Subject: Hydrogen-fuelled jellyfish robot for a university flow laboratory

Hello,

We fit out test tanks, and one customer, a university flow laboratory, wants a soft robot that beats like a moon jellyfish. They study the water that a closing bell drives out. It stays clamped in the tank, so it needs no steering. They will take five a year.

The bell should be 145 to 185 mm across, to match their records of live animals. At each beat its lower edge should come in by at least 15 mm all round. It should close within 0.5 s and be ready again within 12 s. Their cameras must be able to follow at least five points from crown to edge.

It must run on hydrogen, with nothing electrical in the water. The site allows only forming gas (5% hydrogen in nitrogen) and air, at 0.1 bar at most, and no mixture of the two may carry a flame if a valve fails. The bench has timed valves. Gas arrives from above by an 8 x 11 mm latex hose, and spent gas leaves low down by a hose of 3 mm bore to a vent.

The tank holds 300 mm of fresh water at room temperature. Its floor has four M4 studs, evenly spaced on a 122 mm circle. Without hoses, the robot must fit a cylinder 240 mm across and 220 mm high. The lifting arm takes 500 g.

People will handle it. Allow for 100 N pressed down on the gas connection as the hose goes on, and a 50 N sideways knock there or high on the structure.

Whatever drives the bell will wear out. The laboratory must be able to replace it without cutting or remaking the soft parts, and if one drive fails the bell should keep its resting shape.

We aim at 3,000 euros each, with any tooling paid for by the first five.

Regards,
Project engineer, tank systems

# The design

**A dry place for a long muscle**

The brief asks for a large, slow, soft movement from a weak gas at low pressure, under water, with no electricity. Pushing the bell with the gas's own pressure would leave the hydrogen unused. Burning it on a catalyst gives heat, and a nickel-titanium wire turns heat into pull. The wire has to stay dry, because water would quench the catalyst.

I take a bell 164 mm across with eight ribs, which leaves 64 mm of rim between neighbours. With four, 129 mm of very soft silicone would hang between ribs. Each rib bends in by 18 degrees. I estimate that this brings the hem in by 17 mm.

A wire of 0.10 mm has a section of 0.00785 mm², so at 150 MPa it pulls 1.18 N. A 0.15 mm wire would pull 2.25 times as hard, but it needs 2.25 times the heat and has only 1.5 times the surface to lose it through, so it cools more slowly. I stay with the thin one. At 3.8% strain, 105 mm of heated wire gives a 4 mm stroke. Over 18 degrees (0.314 rad) that is an arm of 12.7 mm.

The obvious place for the wires is inside the bell. From the edge of a 60 mm hub to the end of the curved rib there is about 65 mm of arc. That gives a 2.5 mm stroke and an arm of 7.9 mm, so about 8 N mm after friction, where closing asks 12.4. It would also need gas ducts that flex. So the muscles go into the legs that hold the bell up, and strings carry the pull to the ribs. The heated length plus its crimp sets the straight length of the legs.

Four legs carry two muscles each. Eight legs, each slimmer only by the 4.2 mm between the bores, would block 70 to 80 mm of the water's way at the feet, against some 55 to 60. The legs lean inward by 20 degrees. Upright legs at the feet's 72 mm radius would stand in the way of the hem, which closes to about 63 mm. Leaning, their backs are at 52 mm at that height.

**From wire to rib**

Each muscle lies in a PTFE tube of 1.6 mm bore. A 0.38 mm string continues round a bend in the tube, over a small acetal pulley in the hub and out through a silicone gland. It then runs under the rib through three guides to an adjusting screw near the tip. I reckon that 86% of the pull arrives: 1.18 × 0.86 × 12.7 = 12.9 N mm, against the 12.4 needed. That margin is thin. The wire has a short peak of 172 MPa in reserve, and the screw trims the string by 2 mm either way.

The muscle only pulls, so the rib must open the bell and stretch the cold wire again. Silicone alone is far too soft. I make the rib of 0.1 mm stainless spring strip, laser cut and rolled so that, free, it curls outward. Held in the bell's curve, it pulls its string with about 0.7 N. Hinged arms with springs would need eight wet bearings and hard joints under a soft skin. The strip is its own bearing.

The string's distance from the strip falls from 10.5 mm at the first guide to 6 at the anchor, and the strip narrows with it from 9 mm to 5, so that no part bends backward under load. An aramid stay beside each string is the open stop. It sets the resting shape and keeps it when a muscle breaks or is taken out.

**Gas in, gas and water out**

Four parts of forming gas to one of air hold 4% hydrogen, and no ratio of the two carries a flame, as that takes over 5.5% of hydrogen in the nitrogen. One dose is 90 ml in 0.45 s: 3.6 ml of hydrogen at about 10 J/ml is 36 J, or 4.5 J a line. I let each line burn only about 0.95 J. The gas is then nearly as rich at the foot as at the top, and one even coat of platinum black on a nanotube wrap heats the whole wire. The price is about 3% of hydrogen in the spent gas, which must go to the vent.

The gas enters at the apex, crosses the pulley chamber, runs down all eight tubes and leaves past slit end stops into a gallery in the bottom cover. The water that the burning makes runs the same way, to one barb at the low edge. The pulley carrier fills most of the chamber, so little gas is wasted there.

**Five a year**

A 5,000 euro mould would add 1,000 euros to each of the first five, a third of the price. So nothing is injection moulded. Frame, cap, base and cover are sintered in PA12. Powder holds up the hub and the curved bores without supports, and an epoxy dip closes the pores. In aluminium, base and cover would gain roughly 200 g and break the 500 g limit.

Carrier, guides, anchors and end stops are small and need fine slots, so they are printed in resin. Pulleys are turned. Bell, flap, cone and glands are cast in silicone. The flap is a band of its own that thins to 1 mm at the hem, and is bonded into a rebate in the bell's rim. Wire, tube, cord, pins, screws, inserts and rings are bought.

**Putting it together, and taking a muscle out**

The tubes are potted in the legs and the frame is screwed to the base. The carrier goes in with its pulleys. Each string is pushed up its tube ahead of its muscle, and the pulley's shroud turns it out through the empty gland seat. The gland then goes on from outside. Bottom cover, cap, ribs, stays and strings follow, then the bell, which snaps onto the cap's neck, and last the cone, hose and marker pins.

To change a muscle, the laboratory takes off the bottom cover (sixteen screws), cuts the crimp at the rib's tip and draws muscle and string out downward. Bell and cap stay on. With strings and stays released and four screws out, cap, ribs and bell lift off together.

**Knocks**

A 50 N knock at the top of the inlet tube has a 33 mm lever to the cap: 1,650 N mm on 68 mm³ is 24 MPa, which acrylic, at about 65, bears. For the legs I ignore the help of their lean: 12.5 N each over the 75 mm up to the gusset is 940 N mm, about 15 MPa in a slim leg, of PA12's 45. At the feet, 50 N × 179 mm over twice 72 mm lifts one foot with 62 N. The pad pries on its outer edge, so its screw sees about 200 N. I want that insert pulled in a test.

**Against the brief**

- Bell 145 to 185 mm: met, 164.
- Hem in by 15 mm: estimated 17 at the ribs, to be tested. How the spare rim folds between them must be worked out first.
- Closing in 0.5 s: sized for 0.45, to be tested. Ready in 12 s: I expect under 10, to be tested.
- Five tracked points: met, with six pins in a row.
- Gas: the mixture rule is met and nothing aboard is electrical. The flow should take about 0.07 of the 0.1 bar, to be tested. The vent hose adds about 0.055 bar a metre, so past half a metre it misses: I must ask its length. Widening the 2.2 mm drain and barb gains less than another half metre, and a longer run needs a wider hose.
- Hoses and studs: met, with a 9.5 mm inlet tube for the latex to stretch over, a barb for 3 mm hose, and four 4.5 mm holes on 122 mm.
- Cylinder 240 × 220 mm: met, 208 over a circle through the barb's tip, and 193 high.
- Mass 500 g: met on paper. I budget 390 g, and a sum over the pieces comes nearer 430.
- 100 N down: met, 2.5 MPa in the tube and 25 N a leg, at worst 11 MPa in bending. 50 N sideways: met in tube and legs, with the foot inserts to be tested.
- Dry in 300 mm of water: to be tested, above all at the eight glands.
- Replaceable drive: met. Resting shape after a failure: the stay should hold the rib within about 1 mm, to be tested.
- 3,000 euros: not costed, which must be done before release. Printing and casting without hard tooling serve it.

Weak spots remain. The muscle's margin is about 4% at its rated stress. A rib preset to its upper limit, 0.77 N, needs 155 MPa; that limit must drop to 0.73. The wire's temperature hangs on the coat: a quarter too active could mean 165 °C, and a quarter too weak needs a dose of 0.6 s, which misses the 0.5 s. The coat must be held closer. The rib's shoulders are its most stressed places, at 750 MPa against a yield of 965, and need a fatigue sum. There is no closed stop except the wire's own strain, and no flame arrestor or thermal cut-out aboard, so safety rests on the gas and the bench. I must ask whether two valves shut in each dose, or one that sticks could overheat the wires.

design.py (build123d, millimetres) builds the pieces and their assembly, and ends with product, the parts list, where each made piece names the folder of its shop programs. Its other words: bodies: what moves as one, the first standing still; joins: how the copies of a body hold; joints: a tree, each at 0 in the pose drawn; flexible: thin and springy; couples: gears, screws, belts and cables; cables: drawn only; order: each copy with the way it comes from, and how far; show: about six seconds of the product at work; stands: false if it is held, hung or bolted down; mounted: what a wall, door or bench holds; tube: a soft hose that may be pinched shut; flexes: a piece that bends as the hinge; slings: cloth or cord fast to two bodies; bends: pressed aside as the other moves; in_place: wound, tied or threaded where it sits; limbs: a latch, tab or flap that bends as part of its piece; yearly: how many are made in a year; spec: the ratings, loads, sizes and flows of such a product; drives: what moves each axis. Part 1 of 2:

FILE: design.py
"""Fuel build: a silicone bell that eight hydrogen-heated shape memory muscles close."""

import math

from build123d import *


# Heights (_H) count from the top of the base; azimuths (_AZ) run anticlockwise from +x.
FIT = 0.2  # play on each side of a printed seat
LEAD_IN = 0.5
GRIP = 0.97  # a soft sleeve's bore as a share of what it is stretched over

# Bell: a flat crown and one arc down to the seam, which rises between the ribs
BELL_D, APEX_H, SEAM_H, DOME_R = 164, 140, 82, 67
BELL_WALL = 3  # Shore 00-10, about 56 kPa
LAP_H, LAP_T = 90, 0.5  # the raised band where bell and flap overlap
LAP_DROP = 0.5  # the shoulder of the lap slopes, so that air leaves the mould
SCALLOP_W, SEAM_RISES = 60, (3, 3, 3, 3, 1, 6, 3, 3)

# Flap: one band with a split. From the split's rounded corner the hem runs anticlockwise; it has one lift behind,
# lies low and straight at the left, and has one deep lift at the front
FLAP_R, HEM_R, HEM_H, HEM_WALL, SPLIT_AZ = 80, 81, 63, 1, -47
SPLIT_W = 1
HEM = (  # degrees from the split, and height
    (0, 72), (4, 68), (10, 65.5), (20, 65), (32, 65), (47, 66), (72, 66), (102, 64), (122, 66), (147, 70), (162, 74), (182, 71), (207, 67.5),
    (232, 66), (257, 64.5), (272, 64), (284, 64.5), (295, 67), (307, 72), (318, 68), (329, 66), (344, 67), (360, 68),
)

# Ribs: angles run along the bell's lining, from the crown
RIBS, RIB_AZ, RIB_T = 8, 15, 0.1
RIB_TIP_L, RIB_CORNER = 12.5, 1  # past the anchor the strip runs straight, and its tip shows in the flap's face, just under the seam
TIP_PLAY, TIP_RELIEF = 0.2, 40  # the tip's bed in the flap, whose floor falls inward as the tip swings
# From root to tip the strip narrows as the string's arm does, by a shoulder at each guide and at the anchor
RIB_WIDTHS, SHOULDER_R = (9, 8, 7, 6, 5), 1
BOND = 0.1  # film of silicone adhesive on ribs and flap
SEAT_H, KNEE_R, KNEE_ANGLE = 132, 12, 25
RIB_ROOT_R, RIB_SCREW_R = 29.6, 33
BEND_ANGLE, RIB_RANGE = 28, 18
# The string's offset from the rib falls toward the tip as the moment of the bell's resistance does, so that the load
# bends no part of the rib backward
GUIDE_ANGLES, GUIDE_OFFSETS, ANCHOR_ANGLE, ANCHOR_OFFSET = (36, 48, 60), (10.5, 9.5, 7.5), 72, 6
GUIDE_L, GUIDE_TIP_W, STRING_D, EYE_D, EYE_ROUND = 2.4, 3.6, 0.38, 1, 2
SLOT_HEIGHT, SLOT_PLAY, BRIDGE_T, COLLAR_WALL = 0.3, 0.1, 0.8, 0.6  # guides and anchor close round the strip
# Free, the knee and the arc up to each guide and to the anchor are bent back by so many degrees from where they sit: the knee
# opens to R 43 and the arc curls outward at R 25 to 27. Each share goes with the string's arm over the strip's width, so that
# a rib stands in the bell's curve when its string pulls 0.7 N
KNEE_PRELOAD, ARC_PRELOADS = 18, (39, 42, 41, 40)
# The open stop is a stay beside each string. Its arms are about 0.6 of the string's, so it holds the rib in the same curve
STAY_OFFSETS, STAY_END_OFFSET, STAY_D, STAY_HOLE, STAY_CRIMP_D, STAY_CRIMP_L = (6, 5.5, 5), 2.5, 0.3, 0.8, 1.3, 1
STAY_R, STAY_LUG_H, STAY_LUG_T, STAY_LUG_W = 32, 125.8, 2, 4  # its lug on the hub
ANCHOR_L, ANCHOR_DEPTH, ADJUSTER_L, ADJUSTER_BORE, ADJUSTER_GAP = 4, 9.5, 10, 0.7, 2
TIP_CRIMP_D, TIP_CRIMP_L, STUB_L = 2, 2, 8

# Frame: four tapering legs. The front two have a rounded back, the right rear one has also a channel toward the axis, and the left rear one is oval
LEGS, LEG_AZ, LEG_R, LEAN = 4, 27, 75.5, 20  # the radius is that of their backs, at the base
LEG_TAPER_H, LEG_TOP_W, LEG_BACK_R = 80, 10, 4
LEG_SECTIONS = (("channel", 15, 12, 8.5), ("oval", 16, 11, 8.5), ("plain", 13, 10, 7.5), ("plain", 13, 10, 7.5))  # width at the foot and at LEG_TAPER_H, and depth
CHANNEL_LIP, CHANNEL_DEPTH, CHANNEL_HEIGHTS = 1.3, 2.5, (5, 79)
PAD_END_R, PAD_T, FOOT_SCREW_R = 83, 4.5, 79.5
DAB_L, DAB_W, DAB_CORNER, DAB_HEIGHT = 13, 11, 4, 3
HUB_R, HUB_BOTTOM_H, HUB_TOP_H, HUB_CHAMFER = 30, 111, 129, 2.5
CHAMBER_R, FLOOR_H, PEG_R, PEG_D, PEG_HEIGHT = 24, 114, 11, 4, 3
CAP_SCREWS, CAP_SCREW_R, LUG_R, LUG_DEPTH = 4, 33, 4, 8
GUSSET_H, GUSSET_R, GUSSET_W, BRACE_D = 75, 16, 8, 7

# Muscle lines, two to a leg: stations (_S) run up the liner from the top of the base
LINER_R, LINER_Y, LINER_D, LINER_BORE = 72, 2.1, 2.4, 1.6  # 1/16 inch conduit
LEG_BORE = 3.2  # room for the powder to leave, for the liner to slide and for the epoxy to flow
POTTING_S, POTTING_D = 94, 1.6  # the port for the epoxy's needle lies under the bell
LINER_FOOT_S, CORNER_S, LINER_BEND_R, LINER_NOSE = 0.5, 113, 16, 11  # the nose runs on from the corner toward the pulley
MUSCLE_L, WIRE_D = 112, 0.1
CATALYST_L, CATALYST_T, CATALYST_ARC = 105, 0.02, 350  # the wrap ends with the liner, short of the end stop
STROKE = 4  # 3.8 % of the wrapped wire
ANCHOR_D, CRIMP_D, CRIMP_L = 1.2, 0.8, 3
STOP_S, STOP_D, STOP_L, STOP_WEB, STOP_SLOT, STOP_SOCKET_D, STOP_SEAT_D = -4, 3, 5, 2.5, 0.6, 1.4, 2.95
PULLEY_D, PULLEY_W, GROOVE_ROOT_D, GROOVE_R, GROOVE_FLANK = 8, 3, 6.8, 0.5, 20
PULLEY_BORE, PULLEY_EDGE, PIN_D, PIN_L = 1.6, 0.1, 1.5, 8
KNURL_D, KNURL_L, PIN_ENTRY_D, KNOCK_OUT_D = 1.54, 2, 2, 1.2
PULLEY_TOP_R, PULLEY_TOP_H, PIN_REACH = 19.5, 125.9, 22  # the rims of the leaning pulleys stand clear of the chamber's wall
KEEPER_GAP, FUNNEL_D, THROAT_D = 0.15, 3.8, 1.2  # round and beside a pulley there is less room than half a string
CARRIER_PLAY, PLENUM_R, FEED_W, FEED_DEPTH, MANIFOLD_W, MANIFOLD_DEPTH = 0.5, 8, 3, 1.5, 1.5, 4
GLAND_D, GLAND_L, GLAND_SEAT_D, GLAND_REACH, STRING_EXIT_D = 4.6, 3, 4, 10.5, 2.8  # 40 Shore A
NOSE_D, NOSE_L, NOSE_BORE, GLAND_LIP, GLAND_BORE = 1.8, 2.2, 0.8, 0.7, 0.35
CUP_D, CUP_L, CUP_MOUTH_D = 1.6, 1.8, 1.2  # the mouth stretches by a third as it leaves the core pin

# Cap and gas inlet
CAP_R, FLANGE_R, FLANGE_T, SEAT_END_R = 29, 34.5, 4, 36.8
NECK_D, NECK_TOP_H, BEAD, SOCKET_DEPTH = 16, 146, 0.8, 8
BELL_HOLE_D = 15.5
INLET_D, INLET_BORE, INLET_TOP_H = 9.5, 6.3, 179  # 3/8 inch tube
CONE_R, CONE_KNEE, CONE_TOP_R, CONE_HEIGHT, FEATHER = 18, (9.5, 6.5), 5.4, 14.5, 0.4
HOSE_D, HOSE_BORE, HOSE_SWELL_D, HOSE_LAP, HOSE_NECK = 11, 8, 12.2, 7, 2
HOSE_BEND_R, HOSE_BEND = 22, 25
SEALANT_D, SEALANT_DROP = 13, 1.5

# Marker pins: the row lies beside the last rib; each has its angle on the dome, its lean and its stand-out
MARKER_D, MARKER_HEAD, MARKER_L, MARKER_Y = 0.6, 5.2, 25, 5
MARKER_ANGLES, FLAP_MARKER_H = (19.5, 32, 45, 58, 71), 74.5
MARKER_LEANS, MARKER_OUTS = (23, 39, 49, 64, 64, 96), (19.5, 19.5, 20.5, 21.5, 18.5, 14.5)
PRICK_D = 0.4  # the silicone closes on the pin

# Base and bottom cover
BASE_R, BASE_T = 85, 7
BASE_INNER_R, COVER_T, EAR_R = 66.5, 7, 5
COVER_SCREWS, OUTER_SCREW_R, INNER_SCREW_R, HEAD_SUNK = 8, 85, 65, 3
CLAMP_R, CLAMP_HOLE, CLAMP_EAR_R = 61, 4.5, 6  # M4 clearance for the tank's clamp
GALLERY_R, GALLERY_W, GALLERY_DEPTH = 75, 5, 2.5
EXHAUST_AZ, EXHAUST_FACE_R, EXHAUST_BOSS, DRAIN_D, DRAIN_Z = 56, 94, 9, 2.2, 3
GASKET_L, GASKET_W, GASKET_WEB, GASKET_T, GASKET_RECESS = 12, 7.2, 1.8, 2, 1.5
CORD, RING_GROOVE_W, RING_GROOVE_DEPTH = 2, 2.6, 1.5  # rings of 50 Shore A, which printed covers can keep squeezed
CAP_RING, INNER_RING, OUTER_RING = 52, 138, 158

# Standard parts
M3, SCREW_L, CAP_SCREW_L = 3, 8, 12
M3_CLEAR, M3_COARSE, M3_COUNTERBORE = 3.4, 3.6, 6.5  # ISO 273 medium and coarse, and DIN 974
BUTTON_D, BUTTON_HEIGHT, HEX_KEY, HEX_DEPTH = 5.7, 1.65, 2, 1.1  # ISO 7380
M5, M5_PITCH, M5_INSERT_L = 5, 0.8, 6  # the exhaust port
M2, M2_PITCH, RIB_SCREW_L, PAN_D, PAN_HEIGHT, CROSS_L, CROSS_W = 2, 0.4, 3, 4, 1.6, 2, 0.5  # ISO 7045
M2_CLEAR, M2_HEX, M2_HEAD, M2_NUT = 2.2, 4, 1.4, 1.6  # ISO 4017 and ISO 4032
INSERT_WALL, M3_INSERT_L, M2_INSERT_L, INSERT_ROOM = 0.5, 4, 2.5, 1
BARB_HEX, BARB_HEX_L, BARB_THREAD_L, BARB_D, BARB_L, BARB_BORE = 7, 3, 5, 4, 7, 2.2  # the hexagon takes in its sealing washer

UP = (Align.CENTER, Align.CENTER, Align.MIN)
DOWN = (Align.CENTER, Align.CENTER, Align.MAX)


def sin(angle):
    return math.sin(math.radians(angle))


def cos(angle):
    return math.cos(math.radians(angle))


def turned(point, azimuth):
    return Vector(point).rotate(Axis.Z, azimuth)


BASE_Z = COVER_T + BASE_T
RIB_PITCH = 360 / RIBS
DOME_H = APEX_H - DOME_R
CROWN_R = BELL_D / 2 - math.sqrt((DOME_R + LAP_T) ** 2 - (SEAM_H - DOME_H) ** 2)
LINING_R = DOME_R - BELL_WALL
RIB_R = LINING_R - BOND
LAP_R = math.hypot(FLAP_R - CROWN_R, SEAM_H - DOME_H)
INLET_L = INLET_TOP_H - NECK_TOP_H + SOCKET_DEPTH
ANCHOR_S = STOP_S - STOP_WEB
WRAP_R = (GROOVE_ROOT_D + STRING_D) / 2


def lining(angle, depth=0):
    """Radius and height of a point that lies so deep under the bell's inside."""
    return Vector(CROWN_R + (LINING_R - depth) * sin(angle), DOME_H + (LINING_R - depth) * cos(angle))


def dome(angle):
    """Radius and height of a point on the bell's outside."""
    return lining(angle, -BELL_WALL)


def dome_at(height, radius):
    """The point at that height on an arc about the dome's centre."""
    return Vector(CROWN_R + math.sqrt(radius**2 - (height - DOME_H) ** 2), height)


def strip(angle, depth=0):
    """Radius and height of a point that lies so deep under a rib's outer face."""
    return lining(angle, BOND + depth)


def upright(point):
    """A radius and height as a point in the plane XZ."""
    return Vector(point.X, 0, point.Y)


def section_plane(radius=0, height=0):
    """Draws in radius and height for a piece whose origin lies at the ones given."""
    return Plane((-radius, 0, -height), (1, 0, 0), (0, -1, 0))


def facing(azimuth, radius, height):
    """An upright plane that looks outward; its x runs anticlockwise."""
    return Plane(turned((radius, 0, height), azimuth), turned((0, 1, 0), azimuth), turned((1, 0, 0), azimuth))


def on_rib(angle):
    """The place of a guide or an anchor, on the rib's outer face; x runs toward the tip, and z outward."""
    return Pos(upright(strip(angle))) * Rot(0, angle, 0)


def under_rib(angle, offset, along=0):
    """A point of a guide or an anchor, so far under the strip."""
    return (on_rib(angle) * Pos(along, 0, -RIB_T - offset)).position


class Collar:
    """What a guide or an anchor shares with its rib and with the bell: it is threaded on from the tip until it meets its shoulder."""

    def __init__(self, angle, length, wide, narrow):
        self.angle, self.length, self.place = angle, length, on_rib(angle)
        self.width, self.slot = wide + 2 * COLLAR_WALL, narrow + 2 * SLOT_PLAY
        run = math.sqrt(SHOULDER_R**2 - (SHOULDER_R - (wide - narrow) / 2) ** 2)
        self.shoulder = Vector(-length / 2, wide / 2), Vector(run - length / 2, narrow / 2)


COLLARS = [Collar(*sizes) for sizes in zip((*GUIDE_ANGLES, ANCHOR_ANGLE), (GUIDE_L, GUIDE_L, GUIDE_L, ANCHOR_L), RIB_WIDTHS, RIB_WIDTHS[1:])]
KNEE_FLAT = (SEAT_H + RIB_T - KNEE_R * (1 - cos(KNEE_ANGLE)) - strip(KNEE_ANGLE).Y) / sin(KNEE_ANGLE)
KNEE_END = strip(KNEE_ANGLE) - Vector(cos(KNEE_ANGLE), -sin(KNEE_ANGLE)) * KNEE_FLAT
KNEE_CENTRE = KNEE_END - Vector(sin(KNEE_ANGLE), cos(KNEE_ANGLE)) * KNEE_R
RIB_TIP_RUN = Vector(cos(ANCHOR_ANGLE), -sin(ANCHOR_ANGLE)) * RIB_TIP_L
TIP_BED_W = RIB_WIDTHS[-1] + 2 * TIP_PLAY
PULLEY_TOP = Vector(PULLEY_TOP_R, 0, PULLEY_TOP_H)
BEND_AXIS = Axis(upright(strip(BEND_ANGLE)), (0, 1, 0))
FIRST_EYE = under_rib(GUIDE_ANGLES[0], GUIDE_OFFSETS[0])
# The gland aims at the first guide in mid-stroke, so that the string leans on its lip by less than 2 degrees
STRING_WAY = (BEND_AXIS.position + (FIRST_EYE - BEND_AXIS.position).rotate(Axis.Y, RIB_RANGE / 2) - PULLEY_TOP).normalized()
GLAND_FACE = PULLEY_TOP + STRING_WAY * GLAND_REACH
LEG_WAY = Vector(-sin(LEAN), 0, cos(LEAN))
CAP_PEG_AZ = RIB_AZ + RIB_PITCH / 2 - LEG_AZ
CAP_SCREW_AZ = CAP_PEG_AZ + RIB_PITCH
CAP_SCREW_PLACES = PolarLocations(CAP_SCREW_R, CAP_SCREWS, CAP_SCREW_AZ).locations
CAP_PEG_PLACES = PolarLocations(CAP_SCREW_R, 2, CAP_PEG_AZ).locations


class MuscleLine:
    """One muscle line in the frame's coordinates, from the end stop to the gland.

    The liner curves from the leg toward the pulley, which leans so that its plane holds the string's way in and its way out."""

    def __init__(self, number):
        self.azimuth = RIB_AZ - LEG_AZ + number * RIB_PITCH
        leg, side = number // 2 * 360 / LEGS, 1 if number % 2 else -1
        self.liner = Plane(turned((LINER_R, side * LINER_Y, 0), leg), turned((cos(LEAN), 0, sin(LEAN)), leg), turned(LEG_WAY, leg))
        self.corner = self.liner.offset(CORNER_S).origin
        top, out = turned(PULLEY_TOP, self.azimuth), turned(STRING_WAY, self.azimuth)
        down = (self.corner - top - out * (self.corner - top).dot(out)).normalized()
        self.pulley = Plane(top + down * WRAP_R, out, down.cross(out))
        corner = self.pulley.to_local_coords(self.corner)
        self.wrap_start = math.degrees(math.atan2(corner.Y, corner.X) - math.acos(WRAP_R / corner.length)) % 360
        self.run = self.wrap(self.wrap_start)[0] - self.corner
        self.passage = Plane(self.corner, z_dir=self.run)
        self.gland = Plane(turned(GLAND_FACE, self.azimuth), z_dir=out)
        up = self.liner.z_dir
        self.bend_angle = up.get_angle(self.run)
        self.bend_reach = LINER_BEND_R * sin(self.bend_angle / 2) / cos(self.bend_angle / 2)
        self.foot = Plane(self.liner.offset(LINER_FOOT_S).origin, self.run - up * self.run.dot(up), up)
        self.potting = Plane(self.liner.offset(POTTING_S).origin, z_dir=self.liner.y_dir * side)
        self.stay_lug = Rot(0, 0, self.azimuth) * Pos(STAY_R, 0, STAY_LUG_H + STAY_LUG_T)

    def wrap(self, angle):
        """A point of the string in the pulley's groove, and its direction toward the rib."""
        x, y = self.pulley.x_dir, self.pulley.y_dir
        return self.pulley.origin + (x * cos(angle) + y * sin(angle)) * WRAP_R, x * sin(angle) - y * cos(angle)


LINES = [MuscleLine(k) for k in range(RIBS)]


def scallop(rise):
    """What is cut from the bell's rim to lift the seam between the first two ribs."""
    half, under = SCALLOP_W / 2, -0.3
    with BuildPart() as cutter:
        with BuildSketch(facing(RIB_PITCH / 2, BELL_D / 2 + 1, 0)):
            with BuildLine():
                Spline((-half, under), (0, rise), (half, under), tangents=((1, 0), (1, 0)))
                Polyline((half, under), (half, -1), (-half, -1), (-half, under))
            make_face()
        extrude(amount=-SCALLOP_W / 4)
    return cutter.part


def bell_dome():
    """The solid dome that the bell's outside bounds; the origin lies at the level of the seam."""
    lap, lap_edge = (dome_at(LAP_H, radius) for radius in (DOME_R, DOME_R + LAP_T))
    with BuildPart() as solid:
        with BuildSketch(section_plane(height=SEAM_H)):
            with BuildLine():
                Polyline((BELL_D / 2, SEAM_H), (0, SEAM_H), (0, APEX_H), dome(0))
                RadiusArc(dome(0), lap, DOME_R)
                Line(lap, lap_edge)
                RadiusArc(lap_edge, (BELL_D / 2, SEAM_H), DOME_R + LAP_T)
            make_face()
        revolve(axis=Axis.Z)
    return solid.part


def rib_lands(width):
    """A block over each rib's tip, from just under the tip up past the lap."""
    foot = strip(ANCHOR_ANGLE) + RIB_TIP_RUN - (0, BOND)
    heel = foot - Vector(cos(TIP_RELIEF), sin(TIP_RELIEF)) * 2 * BELL_WALL
    with BuildPart() as land:
        with BuildSketch(section_plane(height=SEAM_H)):
            Polygon(heel, foot, (BELL_D / 2, foot.Y), (BELL_D / 2, LAP_H + 1), (heel.X, LAP_H + 1), align=None)
        extrude(amount=width / 2, both=True)
    return [Rot(0, 0, k * RIB_PITCH) * land.part for k in range(RIBS)]


def lap_rebate():
    """The room for the flap inside the bell's rim; at the ribs the wall stays whole, and keys the flap."""
    shoulder, edge = (dome_at(height, LAP_R + BOND) for height in (LAP_H - LAP_DROP, SEAM_H - 1))
    inside = dome_at(LAP_H, LINING_R)
    with BuildPart() as rebate:
        with BuildSketch(section_plane(height=SEAM_H)):
            with BuildLine():
                Polyline(edge, (inside.X - 1, edge.Y), inside - (1, 0), inside, shoulder)
                RadiusArc(shoulder, edge, LAP_R + BOND)
            make_face()
        revolve(axis=Axis.Z)
        add(rib_lands(TIP_BED_W - 2 * BOND), mode=Mode.SUBTRACT)
    return rebate.part


def bell_casting():
    """The bell as it leaves the mould; the first rib lies along +x."""
    seam, lowered = dome_at(SEAM_H, LINING_R), Pos(0, 0, -SEAM_H)
    with BuildPart() as bell:
        add(bell_dome())
        with BuildSketch(section_plane(height=SEAM_H)):
            with BuildLine():
                Polyline(seam, (0, SEAM_H), (0, APEX_H - BELL_WALL), lining(0))
                RadiusArc(lining(0), seam, LINING_R)
            make_face()
        revolve(axis=Axis.Z, mode=Mode.SUBTRACT)
        Hole(BELL_HOLE_D / 2)
        add(lap_rebate(), mode=Mode.SUBTRACT)
        add([Rot(0, 0, k * RIB_PITCH) * scallop(rise) for k, rise in enumerate(SEAM_RISES)], mode=Mode.SUBTRACT)

        # A shallow pocket takes the bridge of each guide and anchor, and keys it along the rib
        for collar in COLLARS:
            with PolarLocations(0, RIBS), Locations(lowered * collar.place * Pos(0, 0, BRIDGE_T + BOND)):
                Box(collar.length + 2 * BOND, collar.width + 2 * BOND, BELL_WALL, align=DOWN, mode=Mode.SUBTRACT)

        # A flat land for each rib's straight tip
        with PolarLocations(0, RIBS), Locations(lowered * COLLARS[-1].place * Pos(RIB_TIP_L / 2, 0, BOND)):
            Box(RIB_TIP_L, TIP_BED_W, BELL_WALL, align=DOWN, mode=Mode.SUBTRACT)
    return bell.part


def flap_form():
    """The solid that the flap's outside bounds, with the beds that the bell's lands and the ribs' tips fill; the origin is the bell's."""
    top, shoulder = dome_at(LAP_H - BOND, LINING_R), dome_at(LAP_H - LAP_DROP - BOND, LAP_R)
    with BuildPart() as form:
        with BuildSketch(section_plane(height=SEAM_H)):
            with BuildLine():
                Polyline((FLAP_R, SEAM_H), (HEM_R, HEM_H), (0, HEM_H), (0, top.Y), top, shoulder)
                RadiusArc(shoulder, (FLAP_R, SEAM_H), LAP_R)
            make_face()
        revolve(axis=Axis.Z)
        add(rib_lands(TIP_BED_W), mode=Mode.SUBTRACT)
    return form.part


def under_hem():
    """The open ring that lies under the hem's line; both its ends lie in the split."""
    gap = math.degrees(SPLIT_W / 2 / HEM_R)
    azimuths = [SPLIT_AZ - RIB_AZ + gap / 2 + angle * (1 - gap / 360) for angle, _ in HEM]
    with BuildPart() as ring:
        rails = [
            Edge.make_spline([turned((radius, 0, height - SEAM_H), azimuth) for azimuth, (_, height) in zip(azimuths, HEM)])
            for radius in (FLAP_R - BELL_WALL, HEM_R + BELL_WALL)
        ]
        extrude(Face.make_surface_from_curves(*rails), amount=SEAM_H - HEM_H, dir=(0, 0, -1))
    return ring.part


def flap_casting():
    """A band that laps inside the bell's rim and thins toward its hem; its ends meet at the split."""
    top, seam = dome_at(LAP_H, LINING_R), dome_at(SEAM_H, LINING_R)
    with BuildPart() as flap:
        add(flap_form())
        with BuildSketch(section_plane(height=SEAM_H)):
            with BuildLine():
                Polyline(seam, (HEM_R - HEM_WALL, HEM_H), (0, HEM_H), (0, LAP_H), top)
                RadiusArc(top, seam, LINING_R)
            make_face()
        revolve(axis=Axis.Z, mode=Mode.SUBTRACT)
        with Locations(facing(SPLIT_AZ - RIB_AZ, FLAP_R, 0)):
            Box(SPLIT_W, LAP_H, SCALLOP_W / 4, mode=Mode.SUBTRACT)
        add(under_hem(), mode=Mode.SUBTRACT)
    return flap.part


def marker_entry(point, lean):
    """Where a marker pin enters the bell, in the bell's coordinates; z points out along the pin."""
    return Rot(0, 0, -RIB_PITCH) * Pos(point.X, MARKER_Y, point.Y - SEAM_H) * Rot(0, lean, 0)


BELL_ENTRIES = [marker_entry(dome(angle), lean) for angle, lean in zip(MARKER_ANGLES, MARKER_LEANS)]
FLAP_ENTRY = marker_entry(Vector((FLAP_R + HEM_R) / 2, FLAP_MARKER_H), MARKER_LEANS[-1])


def make_bell():
    with BuildPart() as bell:
        add(bell_casting())
        with Locations(*BELL_ENTRIES):
            Cylinder(PRICK_D / 2, 3 * BELL_WALL, mode=Mode.SUBTRACT)
    return bell.part


def make_flap():
    with BuildPart() as flap:
        add(flap_casting())
        with Locations(FLAP_ENTRY):
            Cylinder(PRICK_D / 2, 3 * BELL_WALL, mode=Mode.SUBTRACT)
    return flap.part


def make_rib():
    """The origin is the screw hole, on the underside."""
    knee_way = Vector(sin(KNEE_ANGLE), cos(KNEE_ANGLE))
    with BuildPart() as rib:
        with BuildSketch(section_plane(RIB_SCREW_R, SEAT_H)):
            with BuildLine():
                for depth in (0, RIB_T):
                    knee_start, knee_end = KNEE_CENTRE + (0, KNEE_R - depth), KNEE_END - knee_way * depth
                    Line((RIB_ROOT_R, knee_start.Y), knee_start)
                    RadiusArc(knee_start, knee_end, KNEE_R - depth)
                    Line(knee_end, strip(KNEE_ANGLE, depth))
                    RadiusArc(strip(KNEE_ANGLE, depth), strip(ANCHOR_ANGLE, depth), RIB_R - depth)
                    Line(strip(ANCHOR_ANGLE, depth), strip(ANCHOR_ANGLE, depth) + RIB_TIP_RUN)
                Line((RIB_ROOT_R, SEAT_H), (RIB_ROOT_R, SEAT_H + RIB_T))
                Line(strip(ANCHOR_ANGLE) + RIB_TIP_RUN, strip(ANCHOR_ANGLE, RIB_T) + RIB_TIP_RUN)
            make_face()
        extrude(amount=RIB_WIDTHS[0] / 2, both=True)
        for collar in COLLARS:
            start, end = collar.shoulder
            with BuildSketch(Pos(-RIB_SCREW_R, 0, -SEAT_H) * collar.place):
                with BuildLine():
                    RadiusArc(start, end, -SHOULDER_R)
                    Polyline(end, (DOME_R / 3, end.Y), (DOME_R / 3, collar.width), (start.X, collar.width), start)
                make_face()
                mirror(about=Plane.XZ)
            extrude(amount=DOME_R / 6, both=True, mode=Mode.SUBTRACT)
        across = rib.edges().filter_by(lambda edge: abs(edge.length - RIB_T) < RIB_T / 100).group_by(Axis.X)
        fillet([*across[0], *across[-1]], RIB_CORNER)
        Cylinder(M2_CLEAR / 2, 1, mode=Mode.SUBTRACT)
    return rib.part


def collar_block(collar, depth, tip_width):
    """A block with a closed slot for the strip, which stays free to curl in it. The origin is the middle of the slot's roof,
    the bridge by which the block hangs on the strip; the string passes along x. The slot's mouth is rounded to fit the shoulder."""
    half, hip, (start, end) = collar.width / 2, -SLOT_HEIGHT - BRIDGE_T, collar.shoulder
    with BuildPart() as block:
        with BuildSketch(Plane.YZ) as outline:
            Polygon((half, hip), (half, BRIDGE_T), (-half, BRIDGE_T), (-half, hip), (-tip_width / 2, -depth), (tip_width / 2, -depth), align=None)
            fillet(outline.vertices().group_by(Axis.Y)[0], tip_width / 3)
        extrude(amount=collar.length / 2, both=True)
        with BuildSketch():
            with BuildLine():
                RadiusArc(start, end, -SHOULDER_R)
                Polyline(end, (end.X, 0), (start.X, 0), start)
            make_face()
            mirror(about=Plane.XZ)
            Rectangle(collar.length, collar.slot)
        extrude(amount=-SLOT_HEIGHT, mode=Mode.SUBTRACT)
    return block.part


def guide_with_eyes(number):
    """The eyes for string and stay are rounded through their whole length, so that neither meets an edge."""
    half, depths = GUIDE_L / 2, [RIB_T + offsets[number] for offsets in (GUIDE_OFFSETS, STAY_OFFSETS)]
    mouth = EYE_D / 2 + EYE_ROUND - math.sqrt(EYE_ROUND**2 - half**2)
    block = collar_block(COLLARS[number], depths[0] + GUIDE_TIP_W / 2, GUIDE_TIP_W)
    with BuildPart() as guide:
        add(block)
        for depth in depths:
            with BuildSketch(Plane.XY.offset(-depth)):
                with BuildLine():
                    ThreePointArc((-half, mouth), (0, EYE_D / 2), (half, mouth))
                    Polyline((half, mouth), (half, 0), (-half, 0), (-half, mouth))
                make_face()
            revolve(axis=Axis((0, 0, -depth), (1, 0, 0)), mode=Mode.SUBTRACT)
    return guide.part


def make_root_guide():
    return guide_with_eyes(0)


def make_middle_guide():
    return guide_with_eyes(1)


def make_string_guide():
    return guide_with_eyes(2)


def m2_hexagon(play=0):
    with BuildSketch() as hexagon:
        RegularPolygon(M2_HEX / 2 + play, 6, major_radius=False)
    return hexagon.sketch


def anchor_face(offset):
    """The anchor's face toward the tip, with its origin so far under the strip."""
    return Plane((ANCHOR_L / 2, 0, -RIB_T - offset), (0, 0, -1), (1, 0, 0))


def make_tip_anchor():
    """The adjuster runs in a nut whose pocket opens toward the tip, so that the string holds the nut on the pocket's floor.

    The lock nut lies on the other face and draws the adjuster the way that the string does."""
    block = collar_block(COLLARS[-1], ANCHOR_DEPTH, COLLARS[-1].width)
    with BuildPart() as anchor:
        add(block)
        extrude(anchor_face(ANCHOR_OFFSET) * m2_hexagon(FIT / 4), amount=-M2_NUT, mode=Mode.SUBTRACT)
        for offset, diameter in ((ANCHOR_OFFSET, M2_CLEAR), (STAY_END_OFFSET, STAY_HOLE)):
            with Locations(anchor_face(offset)):
                Cylinder(diameter / 2, ANCHOR_L, align=DOWN, mode=Mode.SUBTRACT)
    return anchor.part


def make_stay():
    """A limp cord with a crimp at each end, drawn as it runs from the hub's lug, where the origin lies, through the guides to the anchor.

    It is taut when the rib is open and slack when the muscle pulls, and holds the rib if its muscle breaks or is taken out."""
    origin = Vector(STAY_R, 0, STAY_LUG_H + STAY_LUG_T)
    eyes = [under_rib(angle, offset) for angle, offset in zip(GUIDE_ANGLES[:-1], STAY_OFFSETS)]  # it runs straight through the last guide
    ends = [under_rib(ANCHOR_ANGLE, STAY_END_OFFSET, along) for along in (-ANCHOR_L / 2, ANCHOR_L / 2)]
    with BuildPart() as stay:
        with BuildLine() as course:
            points = [point - origin for point in (origin, Vector(STAY_R, 0, STAY_LUG_H - STAY_D), *eyes, *ends)]
            FilletPolyline(points, radius=[STAY_D, *[EYE_ROUND] * (len(eyes) + 1)])
        with BuildSketch():
            Circle(STAY_D / 2)
        sweep(path=course.wire())
        with Locations(Pos(), Pos(-origin) * COLLARS[-1].place * anchor_face(STAY_END_OFFSET).location):
            Cylinder(STAY_CRIMP_D / 2, STAY_CRIMP_L, align=UP)
    return stay.part


def leg_back(height):
    return LEG_R - height * sin(LEAN) / cos(LEAN)


def leg_with_pad(kind, foot_width, width, depth):
    """One leg with its pad and the gusset under the hub, along +x."""
    with BuildPart() as leg:
        for height, across in ((0, foot_width), (LEG_TAPER_H, width), (HUB_TOP_H - RING_GROOVE_DEPTH - LEAD_IN, LEG_TOP_W)):
            with BuildSketch(Plane((leg_back(height) - depth / 2, 0, height))) as section:
                if kind == "oval":
                    Ellipse(across / 2, depth / 2, rotation=90)
                else:
                    Rectangle(depth, across)
                    fillet(section.vertices().group_by(Axis.X)[-1], LEG_BACK_R)
        loft(ruled=True)
        with BuildSketch() as pad:
            with Locations((PAD_END_R, 0)):
                Rectangle(PAD_END_R - LEG_R + depth + FIT, foot_width + 2 * FIT, align=(Align.MAX, Align.CENTER))
            fillet(pad.vertices().group_by(Axis.X)[-1], 2)
        extrude(amount=PAD_T)
        with BuildSketch(Plane.XZ):
            top = HUB_BOTTOM_H + HUB_CHAMFER / 2
            Polygon((leg_back(GUSSET_H) - depth / 2, GUSSET_H), (leg_back(top) - depth / 2, top), (GUSSET_R, top), align=None)
        extrude(amount=GUSSET_W / 2, both=True)
        if kind == "channel":
            for height in CHANNEL_HEIGHTS:
                half = (foot_width + (width - foot_width) * height / LEG_TAPER_H) / 2 - CHANNEL_LIP
                radius = (half**2 + CHANNEL_DEPTH**2) / (2 * CHANNEL_DEPTH)
                with BuildSketch(Plane((leg_back(height) - depth + CHANNEL_DEPTH - radius, 0, height))):
                    Circle(radius)
            loft(ruled=True, mode=Mode.SUBTRACT)
        with Locations((FOOT_SCREW_R, 0, PAD_T)):
            Cylinder(M3_CLEAR / 2, PAD_T, align=DOWN, mode=Mode.SUBTRACT)
    return leg.part


def insert_hole(thread, depth):
    Cylinder(thread / 2 + INSERT_WALL, depth, align=DOWN, mode=Mode.SUBTRACT)


def ring_groove(bore, height):
    with BuildSketch(Plane.XY.offset(height)) as groove:
        Circle((bore + CORD + RING_GROOVE_W) / 2)
        Circle((bore + CORD - RING_GROOVE_W) / 2, mode=Mode.SUBTRACT)
    return groove.sketch


def conduit(line, section, nose):
    """A section carried along a liner's course: from the foot up the leg, round a wide bend toward +x, and on for the nose."""
    straight = CORNER_S - LINER_FOOT_S - line.bend_reach
    bend_axis = Axis((LINER_BEND_R, 0, straight), (0, 1, 0))
    bend_start = Pos(0, 0, straight) * section
    with BuildPart() as course:
        extrude(section, amount=straight)
        revolve(bend_start.faces(), bend_axis, line.bend_angle)
        extrude(bend_start.rotate(bend_axis, line.bend_angle), amount=nose - line.bend_reach)
    return course.part


def peg():
    Cone(PEG_D / 2, PEG_D / 2 - FIT, PEG_HEIGHT, align=UP)


def make_frame():
    """Hub, legs and pads in one print; the origin lies between the pads, on their undersides."""
    legs = [Rot(0, 0, k * 360 / LEGS) * leg_with_pad(*section) for k, section in enumerate(LEG_SECTIONS)]
    with BuildSketch() as bore:
        Circle(LEG_BORE / 2)
    bores = [line.foot.location * conduit(line, bore.sketch, line.run.length) for line in LINES]
    with BuildPart() as frame:
        with Locations((0, 0, HUB_BOTTOM_H)):
            Cylinder(HUB_R, HUB_TOP_H - HUB_BOTTOM_H, align=UP)
        chamfer(frame.edges().sort_by(Axis.Z)[0], HUB_CHAMFER)
        add(legs)
        for line in LINES:
            with Locations(line.passage):
                Cylinder(BRACE_D / 2, line.run.length, align=UP)

        # Lugs for the cap: its screws enter from below, and two pegs locate it
        with Locations((0, 0, HUB_TOP_H - LUG_DEPTH)), Locations(*CAP_SCREW_PLACES, *CAP_PEG_PLACES):
            with Locations((-LUG_R / 2 - 0.5, 0)):
                Box(LUG_R + 1, 2 * LUG_R, LUG_DEPTH, align=UP)
            Cylinder(LUG_R, LUG_DEPTH, align=UP)
        with Locations((0, 0, HUB_TOP_H - LUG_DEPTH)), Locations(*CAP_SCREW_PLACES):
            Cylinder(M3_CLEAR / 2, LUG_DEPTH, align=UP, mode=Mode.SUBTRACT)
            Cylinder(BUTTON_D / 2 + 2 * FIT, HUB_TOP_H - LUG_DEPTH - HUB_BOTTOM_H, align=DOWN, mode=Mode.SUBTRACT)
        with Locations((0, 0, HUB_TOP_H)), Locations(*CAP_PEG_PLACES):
            peg()

        # Over each gland, a lug for the rib's stay; the cap shuts the stay's crimp in
        with Locations(*(line.stay_lug for line in LINES)):
            Box(STAY_R - CAP_R, STAY_LUG_W, STAY_LUG_T, align=(Align.MAX, Align.CENTER, Align.MAX))
            Cylinder(STAY_LUG_W / 2, STAY_LUG_T, align=DOWN)
            Cylinder(STAY_HOLE / 2, STAY_LUG_T, align=DOWN, mode=Mode.SUBTRACT)

        # Pulley chamber, with two pegs that clock the carrier
        with Locations((0, 0, FLOOR_H)):
            Cylinder(CHAMBER_R, HUB_TOP_H - FLOOR_H, align=UP, mode=Mode.SUBTRACT)
            with PolarLocations(PEG_R, 2):
                peg()
        with Locations((0, 0, HUB_TOP_H)):
            Cone(CHAMBER_R - LEAD_IN, CHAMBER_R + LEAD_IN, 2 * LEAD_IN, align=DOWN, mode=Mode.SUBTRACT)
        extrude(ring_groove(CAP_RING, HUB_TOP_H), amount=-RING_GROOVE_DEPTH, mode=Mode.SUBTRACT)

        # For each muscle: the liner's bore with its potting port in the leg's flank, and the gland's seat, which opens outward
        add(bores, mode=Mode.SUBTRACT)
        for line in LINES:
            with Locations(line.liner):
                Cone(LEG_BORE / 2 + LEAD_IN, LEG_BORE / 2 - FIT, LINER_D, mode=Mode.SUBTRACT)
            with Locations(line.potting):
                Cylinder(POTTING_D / 2, LEG_TOP_W / 2, align=UP, mode=Mode.SUBTRACT)
            with Locations(line.gland):
                Cone(GLAND_SEAT_D / 2, GLAND_SEAT_D / 2 + 2 * LEAD_IN, GLAND_L, align=UP, mode=Mode.SUBTRACT)
                Cylinder(GLAND_SEAT_D / 2, GLAND_L, align=DOWN, mode=Mode.SUBTRACT)
                Cylinder(STRING_EXIT_D / 2, GLAND_REACH, align=DOWN, mode=Mode.SUBTRACT)
    return frame.part


def make_pulley_carrier():
    """Each pocket shrouds its pulley. It keeps a slack string in the groove, and turns one that is pushed up the liner toward the gland.

    The gas runs from the hollow in the top through four feeds to the step round the rim, which opens into all eight pockets."""
    height, radius, room = HUB_TOP_H - FLOOR_H - CARRIER_PLAY, CHAMBER_R - FIT, PULLEY_D / 2 + KEEPER_GAP
    lowered = Pos(0, 0, -FLOOR_H)
    with BuildPart() as carrier:
        Cylinder(radius, height - MANIFOLD_DEPTH, align=UP)
        chamfer(carrier.edges().sort_by(Axis.Z)[0], LEAD_IN)
        Cylinder(radius - MANIFOLD_W, height, align=UP)
        with PolarLocations(PEG_R, 2):
            Cylinder(PEG_D / 2 + FIT / 2, PEG_HEIGHT + LEAD_IN, align=UP, mode=Mode.SUBTRACT)
        with Locations((0, 0, height)):
            Cylinder(PLENUM_R, FEED_DEPTH, align=DOWN, mode=Mode.SUBTRACT)
            with PolarLocations(radius / 2, LEGS, CAP_SCREW_AZ):
                Box(radius, FEED_W, FEED_DEPTH, align=DOWN, mode=Mode.SUBTRACT)
        for line in LINES:
            with BuildSketch(lowered * line.pulley.location):
                with Locations((2 * room, 0)):
                    SlotCenterToCenter(4 * room, 2 * room)
            extrude(amount=PULLEY_W / 2 + KEEPER_GAP, both=True, mode=Mode.SUBTRACT)
            with Locations(lowered * line.passage.offset(LINER_NOSE).location):
                Cone(FUNNEL_D / 2, THROAT_D / 2, line.run.length - LINER_NOSE, align=UP, mode=Mode.SUBTRACT)
            with Locations(lowered * line.pulley.offset(PIN_REACH).location):
                Cylinder(PIN_ENTRY_D / 2, PIN_REACH - PIN_L / 2, align=DOWN, mode=Mode.SUBTRACT)
                Cylinder(PIN_D / 2, PIN_REACH + PIN_L / 2, align=DOWN, mode=Mode.SUBTRACT)
                Cylinder(KNOCK_OUT_D / 2, 2 * PIN_REACH, align=DOWN, mode=Mode.SUBTRACT)
    return carrier.part


def groove_flank():
    """Radius and half width where the pulley's groove leaves its round root, and where it meets the rim."""
    root = Vector(GROOVE_ROOT_D / 2 + GROOVE_R * (1 - sin(GROOVE_FLANK)), GROOVE_R * cos(GROOVE_FLANK))
    return root, Vector(PULLEY_D / 2, root.Y + (PULLEY_D / 2 - root.X) * sin(GROOVE_FLANK) / cos(GROOVE_FLANK))


def make_pulley():
    root, rim = groove_flank()
    with BuildPart() as pulley:
        Cylinder(PULLEY_D / 2, PULLEY_W)
        chamfer(pulley.edges().filter_by(GeomType.CIRCLE), PULLEY_EDGE)
        Hole(PULLEY_BORE / 2)
        with BuildSketch(Plane.XZ):
            with BuildLine():
                ThreePointArc(root, (GROOVE_ROOT_D / 2, 0), (root.X, -root.Y))
                Polyline(root, rim, (rim.X + 1, 0), (rim.X, -rim.Y), (root.X, -root.Y))
            make_face()
        revolve(axis=Axis.Z, mode=Mode.SUBTRACT)
    return pulley.part


def gland_form():
    """The gland's outside, with the funnel that leads the string in; the origin is its outer face."""
    tip = -GLAND_L - NOSE_L
    with BuildPart() as form:
        with BuildSketch(Plane.XZ):
            Polygon(
                (0, 0), (0, tip + LEAD_IN / 2), (GLAND_BORE / 2, tip + LEAD_IN / 2), (NOSE_BORE / 2, tip), (NOSE_D / 2, tip), (NOSE_D / 2, -GLAND_L),
                (GLAND_SEAT_D / 2 - LEAD_IN / 2, -GLAND_L), (GLAND_SEAT_D / 2, LEAD_IN / 2 - GLAND_L), (GLAND_D / 2, 0), align=None,
            )
        revolve(axis=Axis.Z)
    return form.part


def make_gland():
    """A plug that is slipped on the string and pressed into the hub from outside, where a syringe reaches its cup.

    The lip lies in a slender nose, which follows the string and feels nothing of the plug's squeeze."""
    tip = -GLAND_L - NOSE_L
    lip = tip + LEAD_IN / 2 + GLAND_LIP
    with BuildPart() as gland:
        add(gland_form())
        with BuildSketch(Plane.XZ):
            Polygon(
                (0, 0), (0, tip), (GLAND_BORE / 2, tip), (GLAND_BORE / 2, lip), (NOSE_BORE / 2, lip + LEAD_IN / 2), (NOSE_BORE / 2, -GLAND_L),
                (CUP_D / 2, -LEAD_IN - CUP_L), (CUP_D / 2, -LEAD_IN), (CUP_MOUTH_D / 2, -LEAD_IN / 2), (CUP_MOUTH_D / 2, 0), align=None,
            )
        revolve(axis=Axis.Z, mode=Mode.SUBTRACT)
    return gland.part


def make_gland_grease():
    with BuildPart() as grease:
        Cylinder(CUP_D / 2, CUP_L, align=DOWN)
        Hole(NOSE_BORE / 2)
    return grease.part


def make_top_cap():
    """It carries the ribs, and the bell's crown snaps under the bead on its neck: all lift off the hub as one, with no bond cut."""
    rim = lining(math.degrees(math.asin((CAP_R - CROWN_R) / LINING_R)))
    neck, socket, floor = NECK_D / 2, INLET_D / 2 + FIT, NECK_TOP_H - SOCKET_DEPTH
    seat, seat_w, flange_top = SEAT_H - HUB_TOP_H, RIB_WIDTHS[0] + 2 * FIT, HUB_TOP_H + FLANGE_T
    with BuildPart() as cap:
        with BuildSketch(section_plane(height=HUB_TOP_H)):
            with BuildLine():
                RadiusArc(lining(0), rim, LINING_R)
                Polyline(
                    rim, (CAP_R, flange_top), (FLANGE_R, flange_top), (FLANGE_R, HUB_TOP_H), (INLET_BORE / 2, HUB_TOP_H),
                    (INLET_BORE / 2, floor), (socket, floor), (socket, NECK_TOP_H - LEAD_IN), (socket + LEAD_IN, NECK_TOP_H),
                    (neck, NECK_TOP_H), (neck + BEAD, APEX_H + 2 * BEAD), (neck + BEAD, APEX_H + BEAD), (neck, APEX_H),
                    (neck, APEX_H - BELL_WALL), lining(0),
                )
            make_face()
        revolve(axis=Axis.Z)

        # Ears for the screws' inserts and the frame's pegs
        with Locations(*CAP_SCREW_PLACES, *CAP_PEG_PLACES):
            Cylinder(LUG_R, FLANGE_T, align=UP)
        with Locations((0, 0, FLANGE_T)):
            with Locations(*CAP_SCREW_PLACES):
                insert_hole(M3, FLANGE_T)
            with Locations(*CAP_PEG_PLACES):
                Cylinder(PEG_D / 2 + FIT / 2, FLANGE_T, align=DOWN, mode=Mode.SUBTRACT)

        # A seat for each rib's root
        with Locations((0, 0, seat)), PolarLocations(RIB_SCREW_R, RIBS, LINES[0].azimuth):
            length = 2 * (SEAT_END_R - RIB_SCREW_R)
            Box(length, seat_w, seat, align=DOWN)
            Box(length, seat_w, FLANGE_T, align=UP, mode=Mode.SUBTRACT)
            insert_hole(M2, seat)
    return cap.part


def make_inlet_tube():
    with BuildPart() as tube:
        Cylinder(INLET_D / 2, INLET_L, align=UP)
        Hole(INLET_BORE / 2)
    return tube.part


def cone_form():
    with BuildPart() as form:
        with BuildSketch(Plane.XZ):
            with BuildLine():
                Polyline((CONE_TOP_R, CONE_HEIGHT), (0, CONE_HEIGHT), (0, 0), (CONE_R, 0), (CONE_R, FEATHER))
                slope = Line((CONE_R, FEATHER), CONE_KNEE)
                TangentArc(CONE_KNEE, (CONE_TOP_R, CONE_HEIGHT), tangent=slope % 1)
            make_face()
        revolve(axis=Axis.Z)
    return form.part


def make_sealing_cone():
    """It covers the cap's neck and closes round the inlet tube."""
    neck, bead, top = GRIP * NECK_D / 2, GRIP * (NECK_D / 2 + BEAD), NECK_TOP_H - APEX_H
    with BuildPart() as cone:
        add(cone_form())
        with BuildSketch(Plane.XZ):
            Polygon((0, 0), (bead, 0), (bead, 2 * BEAD), (neck, top), (0, top), align=None)
        revolve(axis=Axis.Z, mode=Mode.SUBTRACT)
        Hole(GRIP * INLET_D / 2)
    return cone.part


def make_hose():
    """It runs on to the bench."""
    straight, bore = HOSE_LAP + HOSE_NECK, GRIP * INLET_D / 2
    with BuildPart() as hose:
        with BuildSketch(Plane.XZ):
            Polygon((bore, 0), (HOSE_SWELL_D / 2, 0), (HOSE_SWELL_D / 2, HOSE_LAP), (HOSE_D / 2, straight), (HOSE_BORE / 2, straight), (bore, HOSE_LAP), align=None)
        revolve(axis=Axis.Z)
        with BuildSketch(Plane.XY.offset(straight)):
            Circle(HOSE_D / 2)
            Circle(HOSE_BORE / 2, mode=Mode.SUBTRACT)
        revolve(axis=Axis((HOSE_BEND_R, 0, straight), (0, 1, 0)), revolution_arc=HOSE_BEND)
    return hose.part


def make_hose_seal():
    """A collar of sealant that rises from the inlet tube and covers the hose's swollen end."""
    tube, hose, top = INLET_D / 2, HOSE_SWELL_D / 2, HOSE_LAP
    with BuildPart() as seal:
        with BuildSketch(Plane.XZ):
            with BuildLine():
                Polyline((tube + FEATHER, -SEALANT_DROP), (tube, -SEALANT_DROP), (tube, 0), (hose, 0), (hose, top), (hose + FIT, top), (SEALANT_D / 2, SEALANT_DROP))
                RadiusArc((SEALANT_D / 2, SEALANT_DROP), (tube + FEATHER, -SEALANT_DROP), HOSE_LAP / 2)
            make_face()
        revolve(axis=Axis.Z)
    return seal.part


def make_foot_seal():
    """A dab of sealant that covers a foot's screw and runs up to the leg's back; the origin is the screw's."""
    screw, leg = make_button_screw(SCREW_L), Pos(-FOOT_SCREW_R, 0, -PAD_T) * leg_with_pad(*LEG_SECTIONS[0])
    with BuildPart() as dab:
        with BuildSketch(Pos(PAD_END_R - FOOT_SCREW_R, 0)):
            RectangleRounded(DAB_L, DAB_W, DAB_CORNER, align=(Align.MAX, Align.CENTER))
        extrude(amount=DAB_HEIGHT)
        fillet(dab.edges().group_by(Axis.Z)[-1], DAB_HEIGHT - FEATHER)
        add([screw, leg], mode=Mode.SUBTRACT)
    return dab.part

def make_liner(line):
    """One length of tube from the foot to the pulley chamber, drawn as it lies in the frame; the string turns in its bend."""
    with BuildSketch() as wall:
        Circle(LINER_D / 2)
        Circle(LINER_BORE / 2, mode=Mode.SUBTRACT)
    return conduit(line, wall.sketch, LINER_NOSE)


def make_end_stop():
    """A slit plug that slips over the bare wire from the side; the anchor crimp bears in its socket, and the slit meters the gas of its line.

    It springs into its seat in the base and stands proud of it, so that tweezers draw it out with muscle and string.
    The gallery's floor shuts the crimp in, should the string go slack."""
    with BuildPart() as stop:
        Cylinder(STOP_D / 2, STOP_L, align=DOWN)
        chamfer(stop.edges().filter_by(GeomType.CIRCLE).sort_by(Axis.Z)[-1], LEAD_IN / 2)
        with Locations((-STOP_SLOT / 2, 0)):
            Box(STOP_D, STOP_SLOT, STOP_L, align=(Align.MIN, Align.CENTER, Align.MAX), mode=Mode.SUBTRACT)
        with Locations((0, 0, -STOP_WEB)):
            Cylinder(STOP_SOCKET_D / 2, STOP_L, align=DOWN, mode=Mode.SUBTRACT)
    return stop.part


def make_muscle():
    """The trained wire as it is sold, with its anchor crimp, whose bearing face is the origin."""
    with BuildPart() as muscle:
        Cylinder(ANCHOR_D / 2, CRIMP_L, align=DOWN)
        Cylinder(WIRE_D / 2, MUSCLE_L + CRIMP_L / 2, align=UP)
    return muscle.part


def make_catalyst_wrap():
    """One turn of nanotube sheet round the wire, evenly laden with platinum black; the origin is the middle of its upper end."""
    with BuildPart() as wrap:
        with BuildSketch(Plane.XZ):
            with Locations((WIRE_D / 2, 0)):
                Rectangle(CATALYST_T, CATALYST_L, align=(Align.MIN, Align.MAX))
        revolve(axis=Axis.Z, revolution_arc=CATALYST_ARC)
    return wrap.part


def make_muscle_crimp():
    with BuildPart() as crimp:
        Cylinder(CRIMP_D / 2, CRIMP_L, align=UP)
        Hole(STRING_D / 2)
    return crimp.part


def make_tip_crimp():
    with BuildPart() as crimp:
        Cylinder(TIP_CRIMP_D / 2, TIP_CRIMP_L, align=UP)
        Hole(STRING_D / 2)
    return crimp.part


def make_adjuster():
    """The string runs through it to the tip crimp, which bears on its head; one turn takes up 0.4 of the string."""
    with BuildPart() as screw:
        extrude(m2_hexagon(), amount=M2_HEAD)
        Cylinder(M2 / 2, ADJUSTER_L, align=DOWN)
        with Locations(Pos(0, 0, -ADJUSTER_L) * Rot(180, 0, 0)):
            CounterSinkHole(ADJUSTER_BORE / 2, ADJUSTER_BORE, counter_sink_angle=60)
    return screw.part


def make_m2_nut():
    with BuildPart() as nut:
        extrude(m2_hexagon(), amount=M2_NUT)
        Hole(M2 / 2)
    return nut.part


OUTER_SCREWS = PolarLocations(OUTER_SCREW_R, COVER_SCREWS, 180 / COVER_SCREWS).locations
INNER_SCREWS = PolarLocations(INNER_SCREW_R, COVER_SCREWS, 180 / COVER_SCREWS).locations
COVER_PEGS = PolarLocations(INNER_SCREW_R, 2, 360 / LEGS).locations
CLAMPS = PolarLocations(CLAMP_R, LEGS, 180 / LEGS).locations


def base_outline():
    """The ring that base and cover share, with ears for their screws and pegs and for the tank's clamp."""
    with BuildSketch() as outline:
        Circle(BASE_R)
        Circle(BASE_INNER_R, mode=Mode.SUBTRACT)
        with Locations(*OUTER_SCREWS, *INNER_SCREWS, *COVER_PEGS):
            Circle(EAR_R)
        with Locations(*CLAMPS):
            with Locations((CLAMP_EAR_R, 0)):
                SlotCenterToCenter(2 * CLAMP_EAR_R, 2 * CLAMP_EAR_R)
            Circle(CLAMP_HOLE / 2, mode=Mode.SUBTRACT)
    return outline.sketch


EXHAUST = facing(EXHAUST_AZ, EXHAUST_FACE_R, EXHAUST_BOSS / 2)


def make_base():
    """The origin is the middle of its top."""
    with BuildPart() as base:
        extrude(base_outline(), amount=-BASE_T)
        with BuildSketch():
            with PolarLocations(LINER_R, LEGS):
                RectangleRounded(GASKET_W + 2 * FIT, GASKET_L + 2 * FIT, GASKET_WEB + FIT)
        extrude(amount=-GASKET_RECESS, mode=Mode.SUBTRACT)
        with PolarLocations(FOOT_SCREW_R, LEGS):
            insert_hole(M3, M3_INSERT_L + INSERT_ROOM)
        with Locations((0, 0, -BASE_T)), Locations(*OUTER_SCREWS, *INNER_SCREWS), Locations(Rot(180, 0, 0)):
            insert_hole(M3, M3_INSERT_L + INSERT_ROOM)
        with Locations((0, 0, -BASE_T)), Locations(*COVER_PEGS):
            Cylinder(PEG_D / 2 + FIT / 2, PEG_HEIGHT + LEAD_IN, align=UP, mode=Mode.SUBTRACT)
        for line in LINES:
            with Locations(line.liner.offset(STOP_S)):
                Cylinder(LINER_BORE / 2, BASE_T, align=UP, mode=Mode.SUBTRACT)
                Cylinder(STOP_SEAT_D / 2, BASE_T, align=DOWN, mode=Mode.SUBTRACT)
    return base.part


def make_bottom_cover():
    """Its gallery gathers the spent gas and the water between two rings. The drain leaves a sump in the gallery's floor,
    passes under the outer ring and ends at the exhaust port, whose sill lies below that floor."""
    with BuildPart() as cover:
        extrude(base_outline(), amount=COVER_T)
        with Locations(EXHAUST):
            Box(EXHAUST_BOSS + 1, EXHAUST_BOSS, EXHAUST_FACE_R - BASE_R - LEAD_IN, align=DOWN)
        with Locations(facing(EXHAUST_AZ, BASE_R, COVER_T / 2)):
            Box(EXHAUST_BOSS + 1, COVER_T, 2 * LEAD_IN)
        with Locations((0, 0, COVER_T)), Locations(*COVER_PEGS):
            peg()
        with BuildSketch(Plane.XY.offset(COVER_T)):
            Circle(GALLERY_R + GALLERY_W / 2)
            Circle(GALLERY_R - GALLERY_W / 2, mode=Mode.SUBTRACT)
        extrude(amount=-GALLERY_DEPTH, mode=Mode.SUBTRACT)
        for bore in (INNER_RING, OUTER_RING):
            extrude(ring_groove(bore, COVER_T), amount=-RING_GROOVE_DEPTH, mode=Mode.SUBTRACT)
        with Locations(turned((GALLERY_R, 0, DRAIN_Z - DRAIN_D / 2 - FIT), EXHAUST_AZ)):
            Cylinder(GALLERY_W / 2 - LEAD_IN, COVER_T, align=UP, mode=Mode.SUBTRACT)
        with Locations(facing(EXHAUST_AZ, GALLERY_R, DRAIN_Z)):
            Cylinder(DRAIN_D / 2, EXHAUST_FACE_R - GALLERY_R, align=UP, mode=Mode.SUBTRACT)
        with Locations(EXHAUST):
            insert_hole(M5, M5_INSERT_L + INSERT_ROOM)
        with Locations(*OUTER_SCREWS, *INNER_SCREWS), Locations(Rot(180, 0, 0)):
            CounterBoreHole(M3_COARSE / 2, M3_COUNTERBORE / 2, HEAD_SUNK, COVER_T)
    return cover.part


def make_foot_gasket():
    with BuildPart() as gasket:
        with BuildSketch():
            RectangleRounded(GASKET_W, GASKET_L, GASKET_WEB)
            SlotOverall(GASKET_L - 2 * GASKET_WEB, GASKET_W - 2 * GASKET_WEB, rotation=90, mode=Mode.SUBTRACT)
        extrude(amount=GASKET_T)
    return gasket.part


def make_marker_pin():
    """The origin is the middle of the head. The point stands inside the bell, and is filed blunt."""
    with BuildPart() as pin:
        Sphere(MARKER_HEAD / 2)
        Cylinder(MARKER_D / 2, MARKER_L, align=DOWN)
    return pin.part


def make_exhaust_barb():
    with BuildPart() as barb:
        with BuildSketch():
            RegularPolygon(BARB_HEX / 2, 6, major_radius=False)
        extrude(amount=BARB_HEX_L)
        Cylinder(M5 / 2, BARB_THREAD_L, align=DOWN)
        with Locations((0, 0, BARB_HEX_L), (0, 0, BARB_HEX_L + BARB_L / 2)):
            Cone(BARB_D / 2, BARB_D / 2 - 0.5, BARB_L / 2, align=UP)
        Hole(BARB_BORE / 2)
    return barb.part


def make_pulley_pin():
    """The knurled end goes in last."""
    with BuildPart() as pin:
        Cylinder(PIN_D / 2, PIN_L, align=UP)
        with Locations((0, 0, PIN_L)):
            Cylinder(KNURL_D / 2, KNURL_L, align=DOWN)
        ends = pin.edges().filter_by(GeomType.CIRCLE).sort_by(Axis.Z)
        chamfer([ends[0], ends[-1]], PIN_D / 10)
    return pin.part


def make_ring(bore):
    with BuildPart() as ring:
        Torus((bore + CORD) / 2, CORD / 2)
    return ring.part


def make_insert(thread, length):
    with BuildPart() as insert:
        Cylinder(thread / 2 + INSERT_WALL, length, align=DOWN)
        Hole(thread / 2)
    return insert.part


def hex_socket(height):
    with BuildSketch(Plane.XY.offset(height)) as socket:
        RegularPolygon(HEX_KEY / 2, 6, major_radius=False)
    return socket.sketch


def make_button_screw(length):
    with BuildPart() as screw:
        Cylinder(BUTTON_D / 2, BUTTON_HEIGHT, align=UP)
        fillet(screw.edges().sort_by(Axis.Z)[-1], BUTTON_HEIGHT - FEATHER)
        extrude(hex_socket(BUTTON_HEIGHT), amount=-HEX_DEPTH, mode=Mode.SUBTRACT)
        Cylinder(M3 / 2, length, align=DOWN)
    return screw.part


def make_rib_screw():
    with BuildPart() as screw:
        Cylinder(PAN_D / 2, PAN_HEIGHT, align=UP)
        fillet(screw.edges().sort_by(Axis.Z)[-1], PAN_HEIGHT / 2)
        with Locations((0, 0, PAN_HEIGHT)), PolarLocations(0, 2, angular_range=180):
            Box(CROSS_L, CROSS_W, PAN_HEIGHT / 2, align=DOWN, mode=Mode.SUBTRACT)
        Cylinder(M2 / 2, RIB_SCREW_L, align=DOWN)
    return screw.part


# Places
FRAME = Location((0, 0, BASE_Z), (0, 0, LEG_AZ))
FEET = [FRAME * Rot(0, 0, k * 360 / LEGS) for k in range(LEGS)]
SEGMENTS = [Location((0, 0, BASE_Z), (0, 0, RIB_AZ + k * RIB_PITCH)) for k in range(RIBS)]
UNDER_BASE = [FRAME * Pos(0, 0, -BASE_T) * place * Rot(180, 0, 0) for place in (*OUTER_SCREWS, *INNER_SCREWS)]
CAP_LUGS = [FRAME * Pos(0, 0, HUB_TOP_H) * place * Rot(180, 0, 0) for place in CAP_SCREW_PLACES]
PORT = FRAME * Pos(0, 0, -BASE_Z) * EXHAUST.location
ANCHOR = COLLARS[-1].place
ANCHOR_FACE = ANCHOR * anchor_face(ANCHOR_OFFSET).location
ADJUSTER = ANCHOR_FACE * Pos(0, 0, ADJUSTER_GAP)
TIP_CRIMP = ADJUSTER * Pos(0, 0, M2_HEAD)
BELL = SEGMENTS[0] * Pos(0, 0, SEAM_H)
MARKER_PLACES = [BELL * entry * Pos(0, 0, out) for entry, out in zip([*BELL_ENTRIES, FLAP_ENTRY], MARKER_OUTS)]

if __name__ == "__main__":
    rib, root_guide, middle_guide, string_guide = make_rib(), make_root_guide(), make_middle_guide(), make_string_guide()
    tip_anchor, adjuster, m2_nut, tip_crimp, stay = make_tip_anchor(), make_adjuster(), make_m2_nut(), make_tip_crimp(), make_stay()
    liner, crossing_liner, end_stop, muscle, muscle_crimp = make_liner(LINES[0]), make_liner(LINES[1]), make_end_stop(), make_muscle(), make_muscle_crimp()
    catalyst_wrap, pulley, pulley_pin, gland, grease = make_catalyst_wrap(), make_pulley(), make_pulley_pin(), make_gland(), make_gland_grease()
    gasket, foot_seal, marker_pin = make_foot_gasket(), make_foot_seal(), make_marker_pin()
    screw, cap_screw, rib_screw = make_button_screw(SCREW_L), make_button_screw(CAP_SCREW_L), make_rib_screw()
    m3_insert, m2_insert = make_insert(M3, M3_INSERT_L), make_insert(M2, M2_INSERT_L)
    assembly = Compound(children=[
        FRAME * make_base(),  # Base-1
        FRAME * Pos(0, 0, -BASE_Z) * make_bottom_cover(),  # Bottom cover-1
